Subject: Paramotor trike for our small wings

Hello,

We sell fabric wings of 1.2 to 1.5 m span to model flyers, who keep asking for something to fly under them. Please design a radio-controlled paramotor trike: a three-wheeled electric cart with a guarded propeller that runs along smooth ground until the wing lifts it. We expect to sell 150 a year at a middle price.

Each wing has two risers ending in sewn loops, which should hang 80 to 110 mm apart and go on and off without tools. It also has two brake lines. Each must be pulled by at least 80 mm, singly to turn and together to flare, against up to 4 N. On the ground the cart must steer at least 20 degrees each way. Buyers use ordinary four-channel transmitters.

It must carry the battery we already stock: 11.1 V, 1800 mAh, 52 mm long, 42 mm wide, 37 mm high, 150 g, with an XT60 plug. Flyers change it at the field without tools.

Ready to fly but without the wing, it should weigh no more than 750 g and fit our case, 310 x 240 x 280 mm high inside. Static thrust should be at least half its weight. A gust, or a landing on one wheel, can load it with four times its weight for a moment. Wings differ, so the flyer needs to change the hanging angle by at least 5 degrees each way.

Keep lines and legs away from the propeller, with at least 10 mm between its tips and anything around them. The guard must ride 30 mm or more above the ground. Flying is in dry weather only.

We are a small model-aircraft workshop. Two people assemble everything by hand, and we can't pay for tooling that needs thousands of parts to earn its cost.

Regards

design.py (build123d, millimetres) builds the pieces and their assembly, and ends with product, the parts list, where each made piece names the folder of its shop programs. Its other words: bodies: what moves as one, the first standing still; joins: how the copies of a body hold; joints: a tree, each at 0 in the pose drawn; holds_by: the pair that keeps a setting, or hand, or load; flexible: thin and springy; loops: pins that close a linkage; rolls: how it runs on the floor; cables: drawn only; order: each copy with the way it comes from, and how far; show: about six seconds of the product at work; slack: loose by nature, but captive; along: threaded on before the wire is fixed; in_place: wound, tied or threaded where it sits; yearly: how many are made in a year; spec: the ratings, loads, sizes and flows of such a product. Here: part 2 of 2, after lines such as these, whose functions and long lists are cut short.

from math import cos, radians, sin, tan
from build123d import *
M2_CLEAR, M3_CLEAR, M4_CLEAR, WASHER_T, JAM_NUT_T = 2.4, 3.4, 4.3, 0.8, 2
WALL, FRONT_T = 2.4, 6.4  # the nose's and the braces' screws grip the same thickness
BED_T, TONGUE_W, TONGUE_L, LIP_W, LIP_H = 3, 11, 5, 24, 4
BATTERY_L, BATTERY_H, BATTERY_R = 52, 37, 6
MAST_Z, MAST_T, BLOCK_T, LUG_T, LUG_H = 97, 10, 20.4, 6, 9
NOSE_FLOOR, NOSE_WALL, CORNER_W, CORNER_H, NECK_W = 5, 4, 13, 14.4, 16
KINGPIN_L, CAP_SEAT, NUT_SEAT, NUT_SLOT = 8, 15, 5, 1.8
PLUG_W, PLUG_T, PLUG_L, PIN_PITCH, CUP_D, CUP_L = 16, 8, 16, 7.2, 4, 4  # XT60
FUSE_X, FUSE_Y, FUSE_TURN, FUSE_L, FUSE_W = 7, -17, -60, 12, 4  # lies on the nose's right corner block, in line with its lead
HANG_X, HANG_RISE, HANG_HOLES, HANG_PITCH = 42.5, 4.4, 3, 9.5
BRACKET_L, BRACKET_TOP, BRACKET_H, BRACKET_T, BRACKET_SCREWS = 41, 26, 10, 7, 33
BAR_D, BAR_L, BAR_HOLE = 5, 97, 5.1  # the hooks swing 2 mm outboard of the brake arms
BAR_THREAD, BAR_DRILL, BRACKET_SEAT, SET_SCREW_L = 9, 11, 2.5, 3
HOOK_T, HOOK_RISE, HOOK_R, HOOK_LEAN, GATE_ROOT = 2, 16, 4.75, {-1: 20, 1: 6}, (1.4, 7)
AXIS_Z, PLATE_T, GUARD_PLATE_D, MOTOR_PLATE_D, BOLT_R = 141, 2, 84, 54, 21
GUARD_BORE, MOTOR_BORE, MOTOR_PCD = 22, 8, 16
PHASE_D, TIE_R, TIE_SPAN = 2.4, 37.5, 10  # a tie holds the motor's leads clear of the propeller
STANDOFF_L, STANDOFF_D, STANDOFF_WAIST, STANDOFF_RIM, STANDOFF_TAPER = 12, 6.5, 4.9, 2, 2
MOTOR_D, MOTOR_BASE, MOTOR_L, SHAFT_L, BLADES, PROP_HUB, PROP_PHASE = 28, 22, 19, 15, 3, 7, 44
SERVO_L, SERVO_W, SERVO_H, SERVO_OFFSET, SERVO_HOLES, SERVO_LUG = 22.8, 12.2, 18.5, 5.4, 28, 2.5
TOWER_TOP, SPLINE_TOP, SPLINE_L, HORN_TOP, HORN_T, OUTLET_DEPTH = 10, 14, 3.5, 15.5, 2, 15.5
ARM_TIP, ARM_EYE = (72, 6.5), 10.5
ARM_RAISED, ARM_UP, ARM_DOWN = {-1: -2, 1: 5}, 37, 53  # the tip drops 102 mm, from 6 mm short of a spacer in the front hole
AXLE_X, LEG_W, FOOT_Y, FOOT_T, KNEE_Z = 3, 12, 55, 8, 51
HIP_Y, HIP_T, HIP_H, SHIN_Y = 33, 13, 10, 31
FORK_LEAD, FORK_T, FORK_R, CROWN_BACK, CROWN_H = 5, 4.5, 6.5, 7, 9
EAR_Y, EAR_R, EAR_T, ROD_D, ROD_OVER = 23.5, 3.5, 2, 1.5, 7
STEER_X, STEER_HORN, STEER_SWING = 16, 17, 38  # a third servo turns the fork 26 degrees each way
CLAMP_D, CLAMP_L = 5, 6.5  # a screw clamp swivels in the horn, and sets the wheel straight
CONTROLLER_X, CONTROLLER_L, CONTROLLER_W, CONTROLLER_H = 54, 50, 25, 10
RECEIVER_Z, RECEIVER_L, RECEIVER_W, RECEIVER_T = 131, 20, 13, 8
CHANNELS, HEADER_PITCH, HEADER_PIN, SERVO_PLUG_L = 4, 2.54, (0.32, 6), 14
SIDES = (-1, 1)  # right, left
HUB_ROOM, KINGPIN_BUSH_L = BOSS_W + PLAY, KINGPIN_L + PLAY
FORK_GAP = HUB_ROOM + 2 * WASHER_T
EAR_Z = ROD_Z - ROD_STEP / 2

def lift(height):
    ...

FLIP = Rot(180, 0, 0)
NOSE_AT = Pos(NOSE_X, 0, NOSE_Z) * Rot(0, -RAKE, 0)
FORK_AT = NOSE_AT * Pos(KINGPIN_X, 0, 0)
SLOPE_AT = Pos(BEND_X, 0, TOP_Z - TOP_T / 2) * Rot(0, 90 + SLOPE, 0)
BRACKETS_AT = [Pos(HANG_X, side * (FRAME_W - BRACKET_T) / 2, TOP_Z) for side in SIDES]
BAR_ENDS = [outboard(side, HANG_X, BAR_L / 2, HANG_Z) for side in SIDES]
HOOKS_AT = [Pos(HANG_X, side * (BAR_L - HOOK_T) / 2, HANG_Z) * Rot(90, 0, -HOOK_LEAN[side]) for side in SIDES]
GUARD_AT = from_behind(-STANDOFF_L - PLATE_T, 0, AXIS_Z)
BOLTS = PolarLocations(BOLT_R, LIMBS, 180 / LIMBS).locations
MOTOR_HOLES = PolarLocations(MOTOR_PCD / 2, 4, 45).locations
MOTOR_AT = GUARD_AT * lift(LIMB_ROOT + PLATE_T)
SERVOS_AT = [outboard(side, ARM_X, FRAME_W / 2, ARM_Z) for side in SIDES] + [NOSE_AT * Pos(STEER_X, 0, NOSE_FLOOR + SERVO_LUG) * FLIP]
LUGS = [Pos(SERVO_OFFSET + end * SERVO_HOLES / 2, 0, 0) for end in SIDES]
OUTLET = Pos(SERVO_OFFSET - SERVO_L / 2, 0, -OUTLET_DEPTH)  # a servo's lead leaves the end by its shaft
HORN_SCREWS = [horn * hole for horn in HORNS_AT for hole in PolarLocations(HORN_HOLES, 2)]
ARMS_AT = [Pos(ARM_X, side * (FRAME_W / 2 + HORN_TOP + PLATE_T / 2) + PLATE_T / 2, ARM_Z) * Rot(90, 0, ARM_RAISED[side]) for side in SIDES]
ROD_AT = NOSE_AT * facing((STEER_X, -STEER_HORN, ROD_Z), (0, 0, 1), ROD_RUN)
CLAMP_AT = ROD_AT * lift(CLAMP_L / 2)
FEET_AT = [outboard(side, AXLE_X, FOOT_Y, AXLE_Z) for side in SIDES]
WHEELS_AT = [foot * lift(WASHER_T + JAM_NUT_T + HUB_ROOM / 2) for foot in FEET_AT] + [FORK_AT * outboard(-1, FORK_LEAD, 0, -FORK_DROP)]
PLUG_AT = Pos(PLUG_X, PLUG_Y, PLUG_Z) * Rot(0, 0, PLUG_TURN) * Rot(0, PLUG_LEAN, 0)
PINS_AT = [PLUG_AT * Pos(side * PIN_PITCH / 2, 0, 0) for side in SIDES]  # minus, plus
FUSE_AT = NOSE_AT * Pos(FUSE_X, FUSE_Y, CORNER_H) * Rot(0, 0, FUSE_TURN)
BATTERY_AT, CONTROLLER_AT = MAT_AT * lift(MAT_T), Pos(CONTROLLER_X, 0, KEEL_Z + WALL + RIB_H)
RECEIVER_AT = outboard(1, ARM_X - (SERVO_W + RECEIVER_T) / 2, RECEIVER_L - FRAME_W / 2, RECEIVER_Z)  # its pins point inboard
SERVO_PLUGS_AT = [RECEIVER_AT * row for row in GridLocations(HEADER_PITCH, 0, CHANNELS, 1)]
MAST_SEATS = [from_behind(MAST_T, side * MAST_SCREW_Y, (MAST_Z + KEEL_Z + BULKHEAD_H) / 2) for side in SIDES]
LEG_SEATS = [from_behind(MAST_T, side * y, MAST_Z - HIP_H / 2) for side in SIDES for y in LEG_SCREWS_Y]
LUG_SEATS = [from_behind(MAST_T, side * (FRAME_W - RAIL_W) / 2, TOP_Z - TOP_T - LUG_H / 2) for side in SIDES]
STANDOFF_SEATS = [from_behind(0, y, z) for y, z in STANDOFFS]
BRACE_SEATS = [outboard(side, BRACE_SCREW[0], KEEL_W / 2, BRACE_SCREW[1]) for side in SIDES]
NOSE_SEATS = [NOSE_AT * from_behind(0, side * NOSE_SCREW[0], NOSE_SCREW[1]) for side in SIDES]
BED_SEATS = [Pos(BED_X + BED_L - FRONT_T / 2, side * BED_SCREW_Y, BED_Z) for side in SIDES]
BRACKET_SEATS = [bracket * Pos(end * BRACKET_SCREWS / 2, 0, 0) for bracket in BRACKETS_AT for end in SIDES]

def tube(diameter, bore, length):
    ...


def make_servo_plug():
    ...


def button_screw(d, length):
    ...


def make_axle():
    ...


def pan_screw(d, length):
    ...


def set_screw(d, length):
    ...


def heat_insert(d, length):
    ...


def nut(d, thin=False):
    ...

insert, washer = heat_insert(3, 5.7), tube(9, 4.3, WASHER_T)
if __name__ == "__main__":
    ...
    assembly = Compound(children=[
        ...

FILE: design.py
        *[at * make_servo_plug() for at in SERVO_PLUGS_AT],  # Servo plug
        *[at * insert for at in MAST_SEATS + LEG_SEATS + LUG_SEATS + STANDOFF_SEATS + BRACE_SEATS + NOSE_SEATS],  # Insert
        *[at * lift(MAST_T) * button_screw(3, 16) for at in MAST_SEATS + LUG_SEATS],  # Mast screw
        *[at * lift(HIP_T) * button_screw(3, 20) for at in LEG_SEATS],  # Leg screw

        *[at * lift(FRONT_T) * button_screw(3, 12) for at in BRACE_SEATS + NOSE_SEATS],  # Keel screw
        *[at * lift(STANDOFF_L + PLATE_T) * button_screw(3, 20) for at in STANDOFF_SEATS],  # Standoff screw
        *[MOTOR_AT * at * button_screw(3, 16) for at in BOLTS],  # Guard bolt
        *[GUARD_AT * at * lift(-PLATE_T) * FLIP * nut(3) for at in BOLTS],  # Guard nut
        *[MOTOR_AT * at * lift(-PLATE_T) * FLIP * button_screw(3, 6) for at in MOTOR_HOLES],  # Motor screw
        MOTOR_AT * lift(MOTOR_L + PROP_HUB) * tube(10, 5.3, 1),  # Propeller washer-1
        MOTOR_AT * lift(MOTOR_L + PROP_HUB + 1) * nut(5),  # Propeller nut-1
        *[at * lift(BED_T) * pan_screw(2.2, 9.5) for at in BED_SEATS],  # Bed screw
        *[at * lift(BRACKET_SEAT) * pan_screw(2.2, 9.5) for at in BRACKET_SEATS],  # Bracket screw
        *[at * lift(BRACKET_H) * heat_insert(2, 2.5) for at in BRACKETS_AT],  # Bracket insert
        *[at * lift(HANG_RISE + BAR_D / 2 + SET_SCREW_L) * set_screw(2, SET_SCREW_L) for at in BRACKETS_AT],  # Set screw
        *[at * tube(7, 3.2, 0.5) for at in BAR_ENDS],  # Bar washer
        *[at * lift(0.5) * pan_screw(3, 8) for at in BAR_ENDS],  # Bar screw
        *[at * lug * lift(SERVO_LUG) * pan_screw(2.2, 9.5) for at in SERVOS_AT[:2] for lug in LUGS],  # Servo screw
        *[SERVOS_AT[2] * lug * FLIP * pan_screw(2, 8) for lug in LUGS],  # Nose screw
        *[SERVOS_AT[2] * lug * lift(SERVO_LUG + NOSE_FLOOR - NUT_SLOT) * nut(2) for lug in LUGS],  # Nose nut
        *[at * lift(HORN_TOP) * pan_screw(2, 6) for at in SERVOS_AT],  # Horn screw
        *[at * lift(HORN_TOP + PLATE_T) * pan_screw(2, 6) for at in HORN_SCREWS],  # Arm screw
        *[at * lift(HORN_TOP - HORN_T) * FLIP * nut(2) for at in HORN_SCREWS],  # Arm nut
        FORK_AT * lift(KINGPIN_BUSH_L + WASHER_T) * button_screw(4, 20),  # Kingpin-1
        *[FORK_AT * lift(z) * washer for z in (-WASHER_T, KINGPIN_BUSH_L)],  # Kingpin washer
        FORK_AT * lift(-NUT_SEAT) * FLIP * nut(4),  # Kingpin nut-1
        *[at * lift(HUB_ROOM / 2) * make_axle() for at in WHEELS_AT[:2]],  # Axle
        *[at * lift(WASHER_T) * nut(4, thin=True) for at in FEET_AT],  # Jam nut
        *[at * lift(z) * washer for at in FEET_AT for z in (0, -FOOT_T - WASHER_T)],  # Axle washer

        *[at * lift(-FOOT_T - WASHER_T) * FLIP * nut(4) for at in FEET_AT],  # Axle nut
        WHEELS_AT[2] * lift(FORK_GAP / 2 + FORK_T) * make_axle(),  # Axle-3
        *[WHEELS_AT[2] * lift(z) * washer for z in (-FORK_GAP / 2, HUB_ROOM / 2)],  # Axle washer

        WHEELS_AT[2] * FLIP * lift(FORK_GAP / 2 + FORK_T) * nut(4),  # Axle nut-3
    ])


# ---------------------------------------------------------------- product
UP, AHEAD, BEHIND, LEFT, RIGHT = [0, 0, 1], [1, 0, 0], [-1, 0, 0], [0, 1, 0], [0, -1, 0]
OVER_NOSE, UNDER_NOSE, UP_SLOPE = NOSE_AT.z_axis.direction, -NOSE_AT.z_axis.direction, -SLOPE_AT.z_axis.direction
BEHIND_NOSE, BEHIND_ROD, OVER_PLUG = -NOSE_AT.x_axis.direction, -ROD_AT.x_axis.direction, PLUG_AT.z_axis.direction
HANDS = [(1, "right", RIGHT), (2, "left", LEFT)]
BRAKE = {hand: [ARM_RAISED[side] - ARM_UP, ARM_RAISED[side] + ARM_DOWN] for side, (_, hand, _) in zip(SIDES, HANDS)}
BLACK, WHITE, RED, ANODISED = "#1b1c19 plastic", "#ecebe4 plastic", "#c4202f anodised aluminium", "#1b1c19 anodised aluminium"
MOTOR = "brushless outrunner motor 2306, 2500 rpm/V, 11.1 V 300 W"
SERVO = "steel-geared high-voltage micro servo actuator 7.4 V 0.8 N m, 23 x 12, with three-core lead"
WHEEL = "foam model wheel 58 x 21 with nylon hub, for a 4 mm axle"
HOOK = "snap hook 25 x 11 with sprung gate"


def made(name, material, finish, **more):
    return {name: {"folder": name.lower().replace(" ", "_"), "material": material, "finish": finish, **more}}


def locked(screw, **more):
    return {"bought": f"{screw} with locking patch", **more}


def thread(male, d, pitch, start, end, at=Pos()):
    return {"male": male, "d": d, "pitch": pitch, "from": point(at, z=start), "to": point(at, z=end)}


def point(at, x=0, y=0, z=0):
    return (at * Pos(x, y, z)).position


def copies(name, *numbers):
    return [f"{name}-{n}" for n in numbers]


def put(way, travel, *names):
    return {"put": list(names), "from": way, "travel": travel}


def group(name, first, *steps):
    return {"group": name, "steps": [{"put": [first]}, *steps]}


def lead(d, colour, *points, start="frame", end="frame", skin="rubber"):
    path = [Vector(p) for p in points]
    ways = [(b - a).normalized() for a, b in zip(path[:1] + path, path[1:] + path[-1:])]
    return {"d": d, "finish": f"{colour} {skin}", "through": [list(stop) for stop in zip([start, *["frame"] * (len(path) - 2), end], path, ways)]}


def servo_lead(channel, loop, *points):
    """Ground, 7.4 V and signal, side by side, from a plug on the receiver; they turn down so far left of the middle."""
    end = point(SERVO_PLUGS_AT[channel], z=SERVO_PLUG_L)
    path = [end, (end.X, loop - 2, end.Z), (end.X, loop, end.Z - 4), *points]
    return [lead(1.1, colour, *[Vector(p) + k * Vector(0.8, 0.8) for p in path]) for k, colour in ((-1, "#3a2216"), (0, "#8e1c1c"), (1, "#b4561e"))]


product = {
    "name": "Radio-controlled paramotor trike",
    "yearly": 150,
    "pieces": {
        **made("Keel", "PETG", BLACK), **made("Battery bed", "PETG", BLACK), **made("Mast", "PETG", BLACK), **made("Top frame", "PETG", BLACK),
        **made("Nose housing", "PETG", BLACK), **made("Nose cap", "PETG", BLACK), **made("Fork", "PETG", BLACK),
        **made("Right leg", "PETG", BLACK), **made("Left leg", "PETG", BLACK), **made("Hang bracket", "PETG", BLACK),
        **made("Battery wrap", "fabric", "#1b1c19 fabric", flexible=True),  # hook-and-loop cloth that closes on itself round battery and bed
        **made("Strut", "aluminium 6061-T6", ANODISED), **made("Plate spacer", "aluminium 6061-T6", ANODISED),
        **made("Pushrod", "stainless spring steel 301", "stainless steel"), **made("Kingpin bush", "brass C360", "brass"),
        **made("Hang bar", "aluminium 6061-T6", RED), **made("Hook spacer", "aluminium 6061-T6", RED), **made("Standoff", "aluminium 6061-T6", RED),
        **made("Brake arm", "phenolic laminate", BLACK), **made("Guard plate", "phenolic laminate", BLACK), **made("Motor plate", "phenolic laminate", BLACK),
        **made("Guard limb", "PC", BLACK), **made("Side limb", "PC", "#574e47 plastic", folder="guard_limb"),
        **made("Outer hoop", "PA6", "black plastic", flexible=True), **made("Inner hoop", "PA6", WHITE, flexible=True), **made("Hoop splice", "PA6", WHITE, flexible=True),  # formed warm
        "Hoop sleeve": {"bought": "heat-shrink sleeve 6/2 x 18", "material": "LDPE", "finish": BLACK, "flexible": True},
        "Hub": {"bought": WHEEL, "material": "PA6", "finish": WHITE, "grams": 6}, "Tyre": {"bought": WHEEL, "material": "foam", "finish": "black foam", "grams": 5},
        "Motor stator": {"bought": MOTOR, "material": "aluminium", "finish": "black paint", "grams": 18, "threads": [thread(False, 3, 0.5, 0, 4.6, at) for at in MOTOR_HOLES]},
        "Motor bell": {"bought": MOTOR, "material": "aluminium", "finish": "black paint", "grams": 14, "threads": [thread(True, 5, 0.8, MOTOR_L + 4, MOTOR_L + SHAFT_L)]},
        "Propeller": {"bought": "three-blade propeller 6 x 3 inch, bore 5", "material": "PA6-GF30", "finish": "black plastic", "grams": 6},
        "Servo case": {"bought": SERVO, "material": "ABS", "finish": "#2a171c plastic", "grams": 19},
        "Servo shaft": {"bought": SERVO, "material": "brass", "finish": "brass", "grams": 1, "threads": [thread(False, 2, 0.4, SPLINE_TOP, SPLINE_TOP - 6)]},
        "Round horn": {"bought": "round horn 21, 20 splines", "material": "PA6-GF30", "finish": BLACK},
        "Steering horn": {"bought": "single-arm horn 17, 20 splines", "material": "PA6", "finish": WHITE},  # the holes of all three horns are opened with a drill
        "Rod clamp": {"bought": "linkage stopper with 2 mm pin, for 1.5 mm wire", "material": "brass", "finish": "nickel", "threads": [thread(False, 3, 0.5, -CLAMP_L, -CLAMP_L / 2)]},
        "Clamp clip": {"bought": "DIN6799 1.5"}, "Clamp screw": locked("ISO4026 M3x3"),
        "Snap hook": {"bought": HOOK, "material": "steel", "finish": "black paint"},
        "Hook gate": {"bought": HOOK, "material": "steel", "finish": "black paint"},
        "Battery": {"bought": "lithium polymer battery pack 3S2P 11.1 V 1800 mAh 30C with balance lead", "finish": BLACK, "grams": 150},
        "Battery mat": {"bought": "self-adhesive non-slip battery pad, 1 mm", "material": "rubber", "finish": "black rubber"},
        "Power plug": {"bought": "XT60 plug, male, 60 A", "material": "PA6", "finish": "#e8a512 plastic", "grams": 4},
        "Plug sleeve": {"bought": "heat-shrink sleeve 6/2 x 5", "material": "LDPE", "finish": BLACK, "flexible": True},
        "Battery plug": {"bought": "XT60 plug, female, sheathed, 60 A", "material": "PA6", "finish": BLACK, "grams": 4},
        "Fuse": {"bought": "ceramic fuse 40 A, 10 x 3 x 3, soldered in line under heat-shrink sleeve", "finish": BLACK, "grams": 1},
        "Speed controller": {"bought": "brushless speed controller 11.1 V 40 A with brake, 7.4 V 5 A regulator, current limit, stall, low-voltage and overheat protection", "finish": BLACK, "grams": 35},
        "Cable tie": {"bought": "cable tie 2.5 wide", "material": "PA6", "finish": BLACK, "flexible": True},
        "Controller tie": {"bought": "cable tie 2.5 wide", "material": "PA6", "finish": BLACK, "flexible": True},
        "Receiver": {"bought": "2.4 GHz four-channel micro receiver 7.4 V with end pins", "finish": "#8d8c84 plastic", "grams": 3},
        "Servo plug": {"bought": "three-pole servo plug 2.54, on its lead", "material": "PA6", "finish": BLACK},
        "Cap ring": {"bought": "ORING 12x1.5"},
        "Insert": {"bought": "INSERT M3x5.7"}, "Bracket insert": {"bought": "INSERT M2x2.5", "finish": "nickel"},
        "Mast screw": locked("ISO7380 M3x16", finish="blackened steel"), "Leg screw": locked("ISO7380 M3x20"),
        "Keel screw": locked("ISO7380 M3x12", finish="blackened steel"), "Standoff screw": locked("ISO7380 M3x20"),
        "Guard bolt": {"bought": "ISO7380 M3x16"}, "Guard nut": {"bought": "ISO10511 M3"}, "Motor screw": locked("ISO7380 M3x6"),
        "Propeller washer": {"bought": "ISO7089 M5", "finish": "blackened steel"}, "Propeller nut": {"bought": "ISO7040 M5", "finish": "blackened steel"},
        "Bed screw": {"bought": "TAPPING 2.2x9.5", "finish": "blackened steel"}, "Bracket screw": {"bought": "TAPPING 2.2x9.5", "finish": "blackened steel"},
        "Set screw": locked("ISO4026 M2x3", finish="stainless steel"), "Bar washer": {"bought": "ISO7089 M3"}, "Bar screw": locked("ISO7045 M3x8"),
        "Servo screw": {"bought": "TAPPING 2.2x9.5"}, "Nose screw": locked("ISO7045 M2x8"), "Nose nut": {"bought": "ISO4032 M2"},
        "Horn screw": locked("ISO7045 M2x6", finish="blackened steel"), "Arm screw": locked("ISO7045 M2x6"), "Arm nut": {"bought": "ISO4032 M2"},
        "Kingpin": {"bought": "ISO7380 M4x20"}, "Kingpin washer": {"bought": "ISO7089 M4"}, "Kingpin nut": {"bought": "ISO10511 M4"},
        "Axle": {"bought": "ISO4762 M4x40", "finish": "zinc steel"}, "Jam nut": {"bought": "ISO4035 M4"}, "Axle washer": {"bought": "ISO7089 M4"}, "Axle nut": {"bought": "ISO10511 M4"},
    },
    "bodies": {
        "frame": ["Keel-1"],
        "propeller": ["Motor bell-1", "Propeller-1", "Propeller washer-1", "Propeller nut-1"],
        **{f"{hand} arm": [f"Brake arm-{n}", f"Round horn-{n}", f"Servo shaft-{n}", f"Horn screw-{n}",
                           *copies("Arm screw", 2 * n - 1, 2 * n), *copies("Arm nut", 2 * n - 1, 2 * n)] for n, hand, _ in HANDS},
        **{f"{hand} hook": [f"Snap hook-{n}"] for n, hand, _ in HANDS},
        **{f"{hand} gate": [f"Hook gate-{n}"] for n, hand, _ in HANDS},
        "plug": ["Power plug-1", "Battery plug-1", *copies("Plug sleeve", 1, 2)],
        "steering horn": ["Steering horn-1", "Servo shaft-3", "Horn screw-3"],
        "pushrod": ["Pushrod-1", "Rod clamp-1", "Clamp clip-1", "Clamp screw-1"],
        "fork": ["Fork-1", "Kingpin-1", "Kingpin bush-1", "Kingpin nut-1", *copies("Kingpin washer", 1, 2), "Axle-3", "Axle nut-3", *copies("Axle washer", 5, 6)],
        **{f"{name} wheel": [f"Hub-{n}", f"Tyre-{n}"] for n, name in enumerate(("right", "left", "nose"), 1)},
    },
    "joins": [
        *[[f"Insert-{n}", f"{host}-1", "press"] for n, host in enumerate(["Keel"] * 6 + ["Top frame"] * 4 + ["Mast"] * 2 + ["Keel"] * 2 + ["Nose housing"] * 2, 1)],
        *[[f"Bracket insert-{n}", f"Hang bracket-{n}", "press"] for n in (1, 2)],  # all inserts are knurled and melted in
        *[[strut, host, "glue"] for strut in copies("Strut", 1, 2) for host in ("Top frame-1", "Nose housing-1")],
        *[[piece, "Outer hoop-1", "glue"] for piece in ["Hoop splice-1", *copies("Guard limb", 1, 2, 3), *copies("Side limb", 1, 2)]],  # epoxy; the hoop shares a knock among the limbs
        ["Cap ring-1", "Nose cap-1", "press"], ["Cap ring-1", "Nose housing-1", "press"],
        ["Cable tie-1", "Guard plate-1", "tie"], ["Controller tie-1", "Keel-1", "tie"], ["Controller tie-1", "Speed controller-1", "tie"],
        ["Hoop sleeve-1", "Inner hoop-1", "press"], *[[sleeve, "Power plug-1", "press"] for sleeve in copies("Plug sleeve", 1, 2)],  # shrunk on with heat
        ["Battery plug-1", "Power plug-1", "press"], *[[plug, "Receiver-1", "press"] for plug in copies("Servo plug", 1, 2, 3, 4)],  # sprung contacts, pulled apart by hand
        ["Battery mat-1", "Battery bed-1", "glue"], ["Receiver-1", "Servo case-1", "glue"], ["Fuse-1", "Nose housing-1", "glue"],  # double-sided tape
    ],
    "joints": [  # the servos hold under power, and can sweep 180 degrees; their ranges here are the transmitter's end points
        {"name": "throttle", "type": "hinge", "on": "frame", "moves": "propeller", "at": MOTOR_AT.position, "axis": BEHIND},
        *[{"name": f"{hand} brake", "type": "hinge", "on": "frame", "moves": f"{hand} arm", "at": SERVOS_AT[n - 1].position, "axis": LEFT, "range": BRAKE[hand],
           "holds_by": [f"Servo case-{n}", f"Servo shaft-{n}"]} for n, hand, _ in HANDS],
        *[{"name": f"{hand} swivel", "type": "hinge", "on": "frame", "moves": f"{hand} hook", "at": HOOKS_AT[n - 1].position, "axis": LEFT,
           "holds_by": "load"} for n, hand, _ in HANDS],  # a hook swings freely into line with its riser
        *[{"name": f"{hand} gate", "type": "hinge", "on": f"{hand} hook", "moves": f"{hand} gate", "at": point(HOOKS_AT[n - 1], *GATE_ROOT), "axis": RIGHT, "range": [0, 30],
           "holds_by": [f"Snap hook-{n}", f"Hook gate-{n}"]} for n, hand, _ in HANDS],  # the hook's own spring shuts its gate
        {"name": "plug", "type": "hinge", "on": "frame", "moves": "plug", "at": PLUG_AT.position, "axis": AHEAD, "range": [0, 20], "slack": True},  # its leads give when it is drawn outboard
        {"name": "steering", "type": "hinge", "on": "frame", "moves": "steering horn", "at": SERVOS_AT[2].position, "axis": OVER_NOSE, "range": [-STEER_SWING, STEER_SWING],
           "holds_by": ["Servo case-3", "Servo shaft-3"]},
        {"name": "rod end", "type": "hinge", "on": "steering horn", "moves": "pushrod", "at": point(CLAMP_AT, z=HORN_T / 2), "axis": OVER_NOSE},
        {"name": "kingpin", "type": "hinge", "on": "frame", "moves": "fork", "at": FORK_AT.position, "axis": OVER_NOSE},
        *[{"name": f"{name} wheel", "type": "hinge", "on": body, "moves": f"{name} wheel", "at": at.position, "axis": LEFT}
          for name, body, at in zip(("right", "left", "nose"), ("frame", "frame", "fork"), WHEELS_AT)],
    ],
    "loops": [{"between": ["pushrod", "fork"], "at": point(FORK_AT, 0, -EAR_Y, EAR_Z), "axis": OVER_NOSE}],
    "rolls": {"along": AHEAD, "wheels": [["right wheel", "Tyre-1"], ["left wheel", "Tyre-2"], ["nose wheel", "Tyre-3"]]},
    "cables": [
        # battery to plug, sleeved in woven harness tape as far as the fuse
        lead(3, "#8e1c1c", point(BATTERY_AT, BATTERY_L, -7, 5.5), (92, -11, 83.2), (103, -15, 83), (112, -19, 89.5), (120, -24, 101), (126.5, -31, 109.5),
             point(PINS_AT[1], -1, 0, 28.5), point(PINS_AT[1], z=1.5 * PLUG_L), end="plug", skin="fabric"),
        lead(3, "black", point(BATTERY_AT, BATTERY_L, -3, 5.5), (92, -7, 83.2), (102, -10, 83), (111, -14, 90.5), (119, -20, 101.5),
             point(PINS_AT[0], -3.5, 1, 27.5), point(PINS_AT[0], -0.5, 0, 26.5), point(PINS_AT[0], z=1.5 * PLUG_L), end="plug", skin="fabric"),
        # plug to controller, both in black; they feed radio and brakes too, so the fuse in the positive lead opens only on a short
        lead(3, "black", point(PINS_AT[0], z=-CUP_L / 2), point(PINS_AT[0], z=-CUP_L - 1), (120.5, -22.5, 73), (115, -13, 71.5), (109, -6, 70), (102, -2, 68.5), (88, 4, 65),
             point(CONTROLLER_AT, CONTROLLER_L / 2, 5, 5), start="plug"),
        lead(3, "black", point(PINS_AT[1], z=-CUP_L / 2), point(PINS_AT[1], z=-CUP_L - 1), (125, -30.5, 72), (119, -26, 71),
             point(FUSE_AT, FUSE_L / 2, 0, FUSE_W / 2), start="plug", skin="fabric"),
        lead(3, "black", point(FUSE_AT, -FUSE_L / 2, 0, FUSE_W / 2), (108.5, -8.5, 68), (102, -6, 65.5), point(CONTROLLER_AT, CONTROLLER_L / 2, -5, 5)),
        # three phases from controller to motor
        *[lead(PHASE_D, "black", point(CONTROLLER_AT, -CONTROLLER_L / 2, y, 3), (20, y, 61), (9, y, 63), (0, y, 76), (-13, y, 92),
               *[point(GUARD_AT, k - TIE_R, y, PHASE_D / 2) for k in (-5, -1, 1.5)], (-17, y, 107.5), (-24, y, 112), (-26, y, 119), point(MOTOR_AT, -MOTOR_BASE / 2, y, 2.5))
          for y in (-PHASE_D, 0, PHASE_D)],
        # receiver to both brake servos, controller and steering servo; the last two leads are taped to the mast
        *servo_lead(0, 12, (2.5, 8, 122), (2.5, -6, 119), (3.5, -11.5, 116), (6.4, -11.5, 113.9), (10, -11.5, 112.5), point(SERVOS_AT[0] * OUTLET, -1)),
        *servo_lead(1, 14, (2.5, 13, 120), (3.5, 11.5, 116), (6.4, 11.5, 113.9), (10, 11.5, 112.5), point(SERVOS_AT[1] * OUTLET, -1)),
        *servo_lead(2, 17, (2.5, 11, 118.5), (1, -6, 117.5), (-2, -18, 116), (-2.5, -24, 107), (-1, -28.5, 103), (6, -28.8, 102), (15, -28, 98), (17, -24, 85), (16, -17, 70),
                    (15.5, -12, 66), (17, -4, 65.5), (24.5, -4, 66), point(CONTROLLER_AT, 1 - CONTROLLER_L / 2, -5, 7.5)),
        *servo_lead(3, 20, (2.5, 14, 117), (0, -6, 116.2), (-2, -18, 114), (-2.5, -24, 105), (-1, -28.5, 101.5), (6, -28.8, 100.5), (15, -27, 96.5), (17, -22.8, 85), (16, -16.5, 72),
                    (15.5, -12, 68.3), (17, -3, 69), (29, 4, 70.8), (60, 5, 70.8), (102, 4, 70.8), (108.5, 1, 73), point(SERVOS_AT[2] * OUTLET, -1)),
        # the receiver's aerial is taped to the right leg's hip, out of the propeller's reach
        lead(1, "#6b6b66", point(RECEIVER_AT, -RECEIVER_W / 2, 1 - RECEIVER_T / 2, 2 - RECEIVER_L), (-2, -28, 112), (-4.2, -30, 97), (-4.2, -31, 88), (-5.5, -35, 62)),
    ],
    "order": [
        *[group(f"wheel {n}", f"Axle-{n}", put(-Vector(way), 42, f"Hub-{n}", f"Tyre-{n}"), put(-Vector(way), 20, f"Jam nut-{n}"), put(-Vector(way), 18, f"Axle washer-{2 * n - 1}"))
          for n, _, way in HANDS],
        group("horn", "Steering horn-1", put(UNDER_NOSE, 6, "Rod clamp-1"), put(BEHIND_ROD, 6, "Clamp clip-1")),
        group("linkage", "Pushrod-1", {"put": ["Fork-1"], "along": "Pushrod-1"}, put(BEHIND_ROD, 14, "@horn")),
        group("plug", "Power plug-1", put(-OVER_PLUG, 6, *copies("Plug sleeve", 1, 2))),
        group("cap", "Nose cap-1", put(UNDER_NOSE, 5, "Cap ring-1")),
        group("top", "Top frame-1", put(BEHIND, 20, *copies("Insert", 7, 8, 9, 10))),
        group("mast", "Mast-1", put(BEHIND, 8, *copies("Insert", 11, 12)),
              *[put(AHEAD, 16, f"Servo case-{n}", f"Servo shaft-{n}") for n in (1, 2)],
              *[put(way, 20, *copies("Servo screw", 2 * n - 1, 2 * n)) for n, _, way in HANDS], put(BEHIND, 10, "Receiver-1")),
        group("nose", "Nose housing-1", put(BEHIND_NOSE, 8, *copies("Insert", 15, 16)),
              put(OVER_NOSE, 45, "Servo case-3", "Servo shaft-3"), {"put": ["Nose screw-1"], "path": [9 * OVER_NOSE, 15 * BEHIND_NOSE]},
              put(OVER_NOSE, 30, "Nose screw-2"), put(UNDER_NOSE, 15, *copies("Nose nut", 1, 2)),
              put(OVER_NOSE, 20, "Kingpin bush-1"), put(OVER_NOSE, 10, "Kingpin washer-2"), put(OVER_NOSE, 30, "Kingpin-1"),
              put(UNDER_NOSE, 15, "Kingpin washer-1"), put(UNDER_NOSE, 15, "@linkage"), put(UNDER_NOSE, 50, "Kingpin nut-1"), put(UNDER_NOSE, 10, "Horn screw-3"),
              put(UNDER_NOSE, 6, "Clamp screw-1"), put(OVER_NOSE, 10, "@cap")),
        group("guard", "Motor plate-1", put(BEHIND, 10, "Motor stator-1", "Motor bell-1"), put(AHEAD, 10, *copies("Motor screw", 1, 2, 3, 4)),
              put(AHEAD, 80, *copies("Guard limb", 1, 2, 3), *copies("Side limb", 1, 2)), put(AHEAD, 10, *copies("Plate spacer", 1, 2, 3, 4, 5)), put(AHEAD, 10, "Guard plate-1"),
              put(BEHIND, 20, *copies("Guard bolt", 1, 2, 3, 4, 5)), put(AHEAD, 10, *copies("Guard nut", 1, 2, 3, 4, 5)),
              *[{"put": [name], "in_place": "threaded"} for name in ("Outer hoop-1", "Hoop splice-1", "Inner hoop-1", "Hoop sleeve-1")], {"put": ["Cable tie-1"], "in_place": "tied"}),
        {"put": ["Keel-1"]}, put(BEHIND, 8, *copies("Insert", 1, 2, 3, 4, 5, 6)), put(RIGHT, 8, "Insert-13"), put(LEFT, 8, "Insert-14"),
        put(RIGHT, 30, "Right leg-1"), put(LEFT, 30, "Left leg-1"), put(BEHIND, 25, *copies("Leg screw", 1, 2, 3, 4)), put(RIGHT, 20, "Keel screw-1"), put(LEFT, 20, "Keel screw-2"),
        put(UP, 30, "Speed controller-1"), {"put": ["Controller tie-1"], "in_place": "tied"},
        put(AHEAD, 20, "@nose"), put(BEHIND_NOSE, 50, *copies("Keel screw", 3, 4)), put(OVER_NOSE, 8, "Fuse-1"), put(RIGHT, 20, "@plug"),
        {"put": ["Battery bed-1"], "path": [[TONGUE_L + 0.5, 0, 0], [0, 0, 40]]}, put(UP, 15, *copies("Bed screw", 1, 2), "Battery mat-1"),
        put(UP_SLOPE, 15, *copies("Strut", 1, 2)), put(UP_SLOPE, 15, "@top"), put(BEHIND, 30, "@mast"), put(BEHIND, 20, *copies("Mast screw", 1, 2, 3, 4)),
        *[put(LEFT, 40, plug) for plug in copies("Servo plug", 1, 2, 3, 4)],
        *[step for n, _, way in HANDS for step in (put(way, 20, f"@wheel {n}"), put(-Vector(way), 10, f"Axle washer-{2 * n}"), put(-Vector(way), 10, f"Axle nut-{n}"))],
        put(UNDER_NOSE, 50, "Hub-3", "Tyre-3"), put(UNDER_NOSE, 40, *copies("Axle washer", 5, 6)), put(RIGHT, 45, "Axle-3"), put(LEFT, 10, "Axle nut-3"),
        put(UP, 10, *copies("Hang bracket", 1, 2)), put(UP, 20, *copies("Bracket screw", 1, 2, 3, 4), *copies("Bracket insert", 1, 2)),
        put(RIGHT, 85, "Hang bar-1"), put(UP, 6, *copies("Set screw", 1, 2)),
        *[step for n, _, way in HANDS for step in (put(way, 25, f"Hook spacer-{n}"), put(way, 6, f"Snap hook-{n}", f"Hook gate-{n}"),
                                                   put(way, 6, f"Bar washer-{n}"), put(way, 12, f"Bar screw-{n}"))],
        put(BEHIND, 10, *copies("Standoff", 1, 2, 3, 4)), put(BEHIND, 20, "@guard"), put(BEHIND, 25, *copies("Standoff screw", 1, 2, 3, 4)),
        put(LEFT, 60, "Battery-1"), {"put": ["Battery wrap-1"], "in_place": "wound"},
        *[step for n, hand, way in HANDS for step in (
            group(f"{hand} arm", f"Round horn-{n}", put(way, 5, f"Brake arm-{n}"), put(way, 10, *copies("Arm screw", 2 * n - 1, 2 * n)), put(-Vector(way), 6, *copies("Arm nut", 2 * n - 1, 2 * n))),
            put(way, 8, f"@{hand} arm"), put(way, 10, f"Horn screw-{n}"))],
        put(BEHIND, 30, "Propeller-1"), put(BEHIND, 12, "Propeller washer-1"), put(BEHIND, 12, "Propeller nut-1"), put(OVER_PLUG, 15, "Battery plug-1"),
    ],
    "show": [
        {"move": {"throttle": 720, "right brake": BRAKE["right"][0], "left brake": BRAKE["left"][0]}, "seconds": 1},
        {"move": {"throttle": 2520, "roll": 120}, "seconds": 1.5, "steady": True},
        {"move": {"throttle": 3960, "right brake": BRAKE["right"][1], "steering": -STEER_SWING}, "seconds": 1.2, "steady": True},
        {"move": {"throttle": 5400, "right brake": BRAKE["right"][0], "left brake": BRAKE["left"][1], "steering": STEER_SWING}, "seconds": 1.2, "steady": True},
        {"move": {"throttle": 5760, "right brake": BRAKE["right"][1], "steering": 0}, "seconds": 1.2},
    ],

    "spec": {
        "volts": 11.1, "watts": 300, "grams": 650, "mates": [["Motor plate-1", f"PCD {MOTOR_PCD}"]],
        "work": [{"drive": "steering", "by": "motor", "out": "kingpin", "travel": 50, "newtons": 150, "rated": 800},
                 *[{"drive": f"{hand} brake", "by": "motor", "out": f"{hand} brake", "travel": 90, "newtons": 360, "rated": 800} for _, hand, _ in HANDS]],
        "loads": [*[{"on": hook, "newtons": 15, "way": UP} for hook in copies("Snap hook", 1, 2)],
                  *[{"on": f"Brake arm-{n}", "newtons": 5, "way": UP, "at": point(ARMS_AT[n - 1], *ARM_TIP, PLATE_T / 2)} for n in (1, 2)],
                  {"on": "Tyre-3", "newtons": 30, "way": UP}, {"on": "Propeller-1", "newtons": 10, "way": AHEAD}],  # hooks and nose wheel bear theirs for a moment only, in a gust or a landing
    },
}
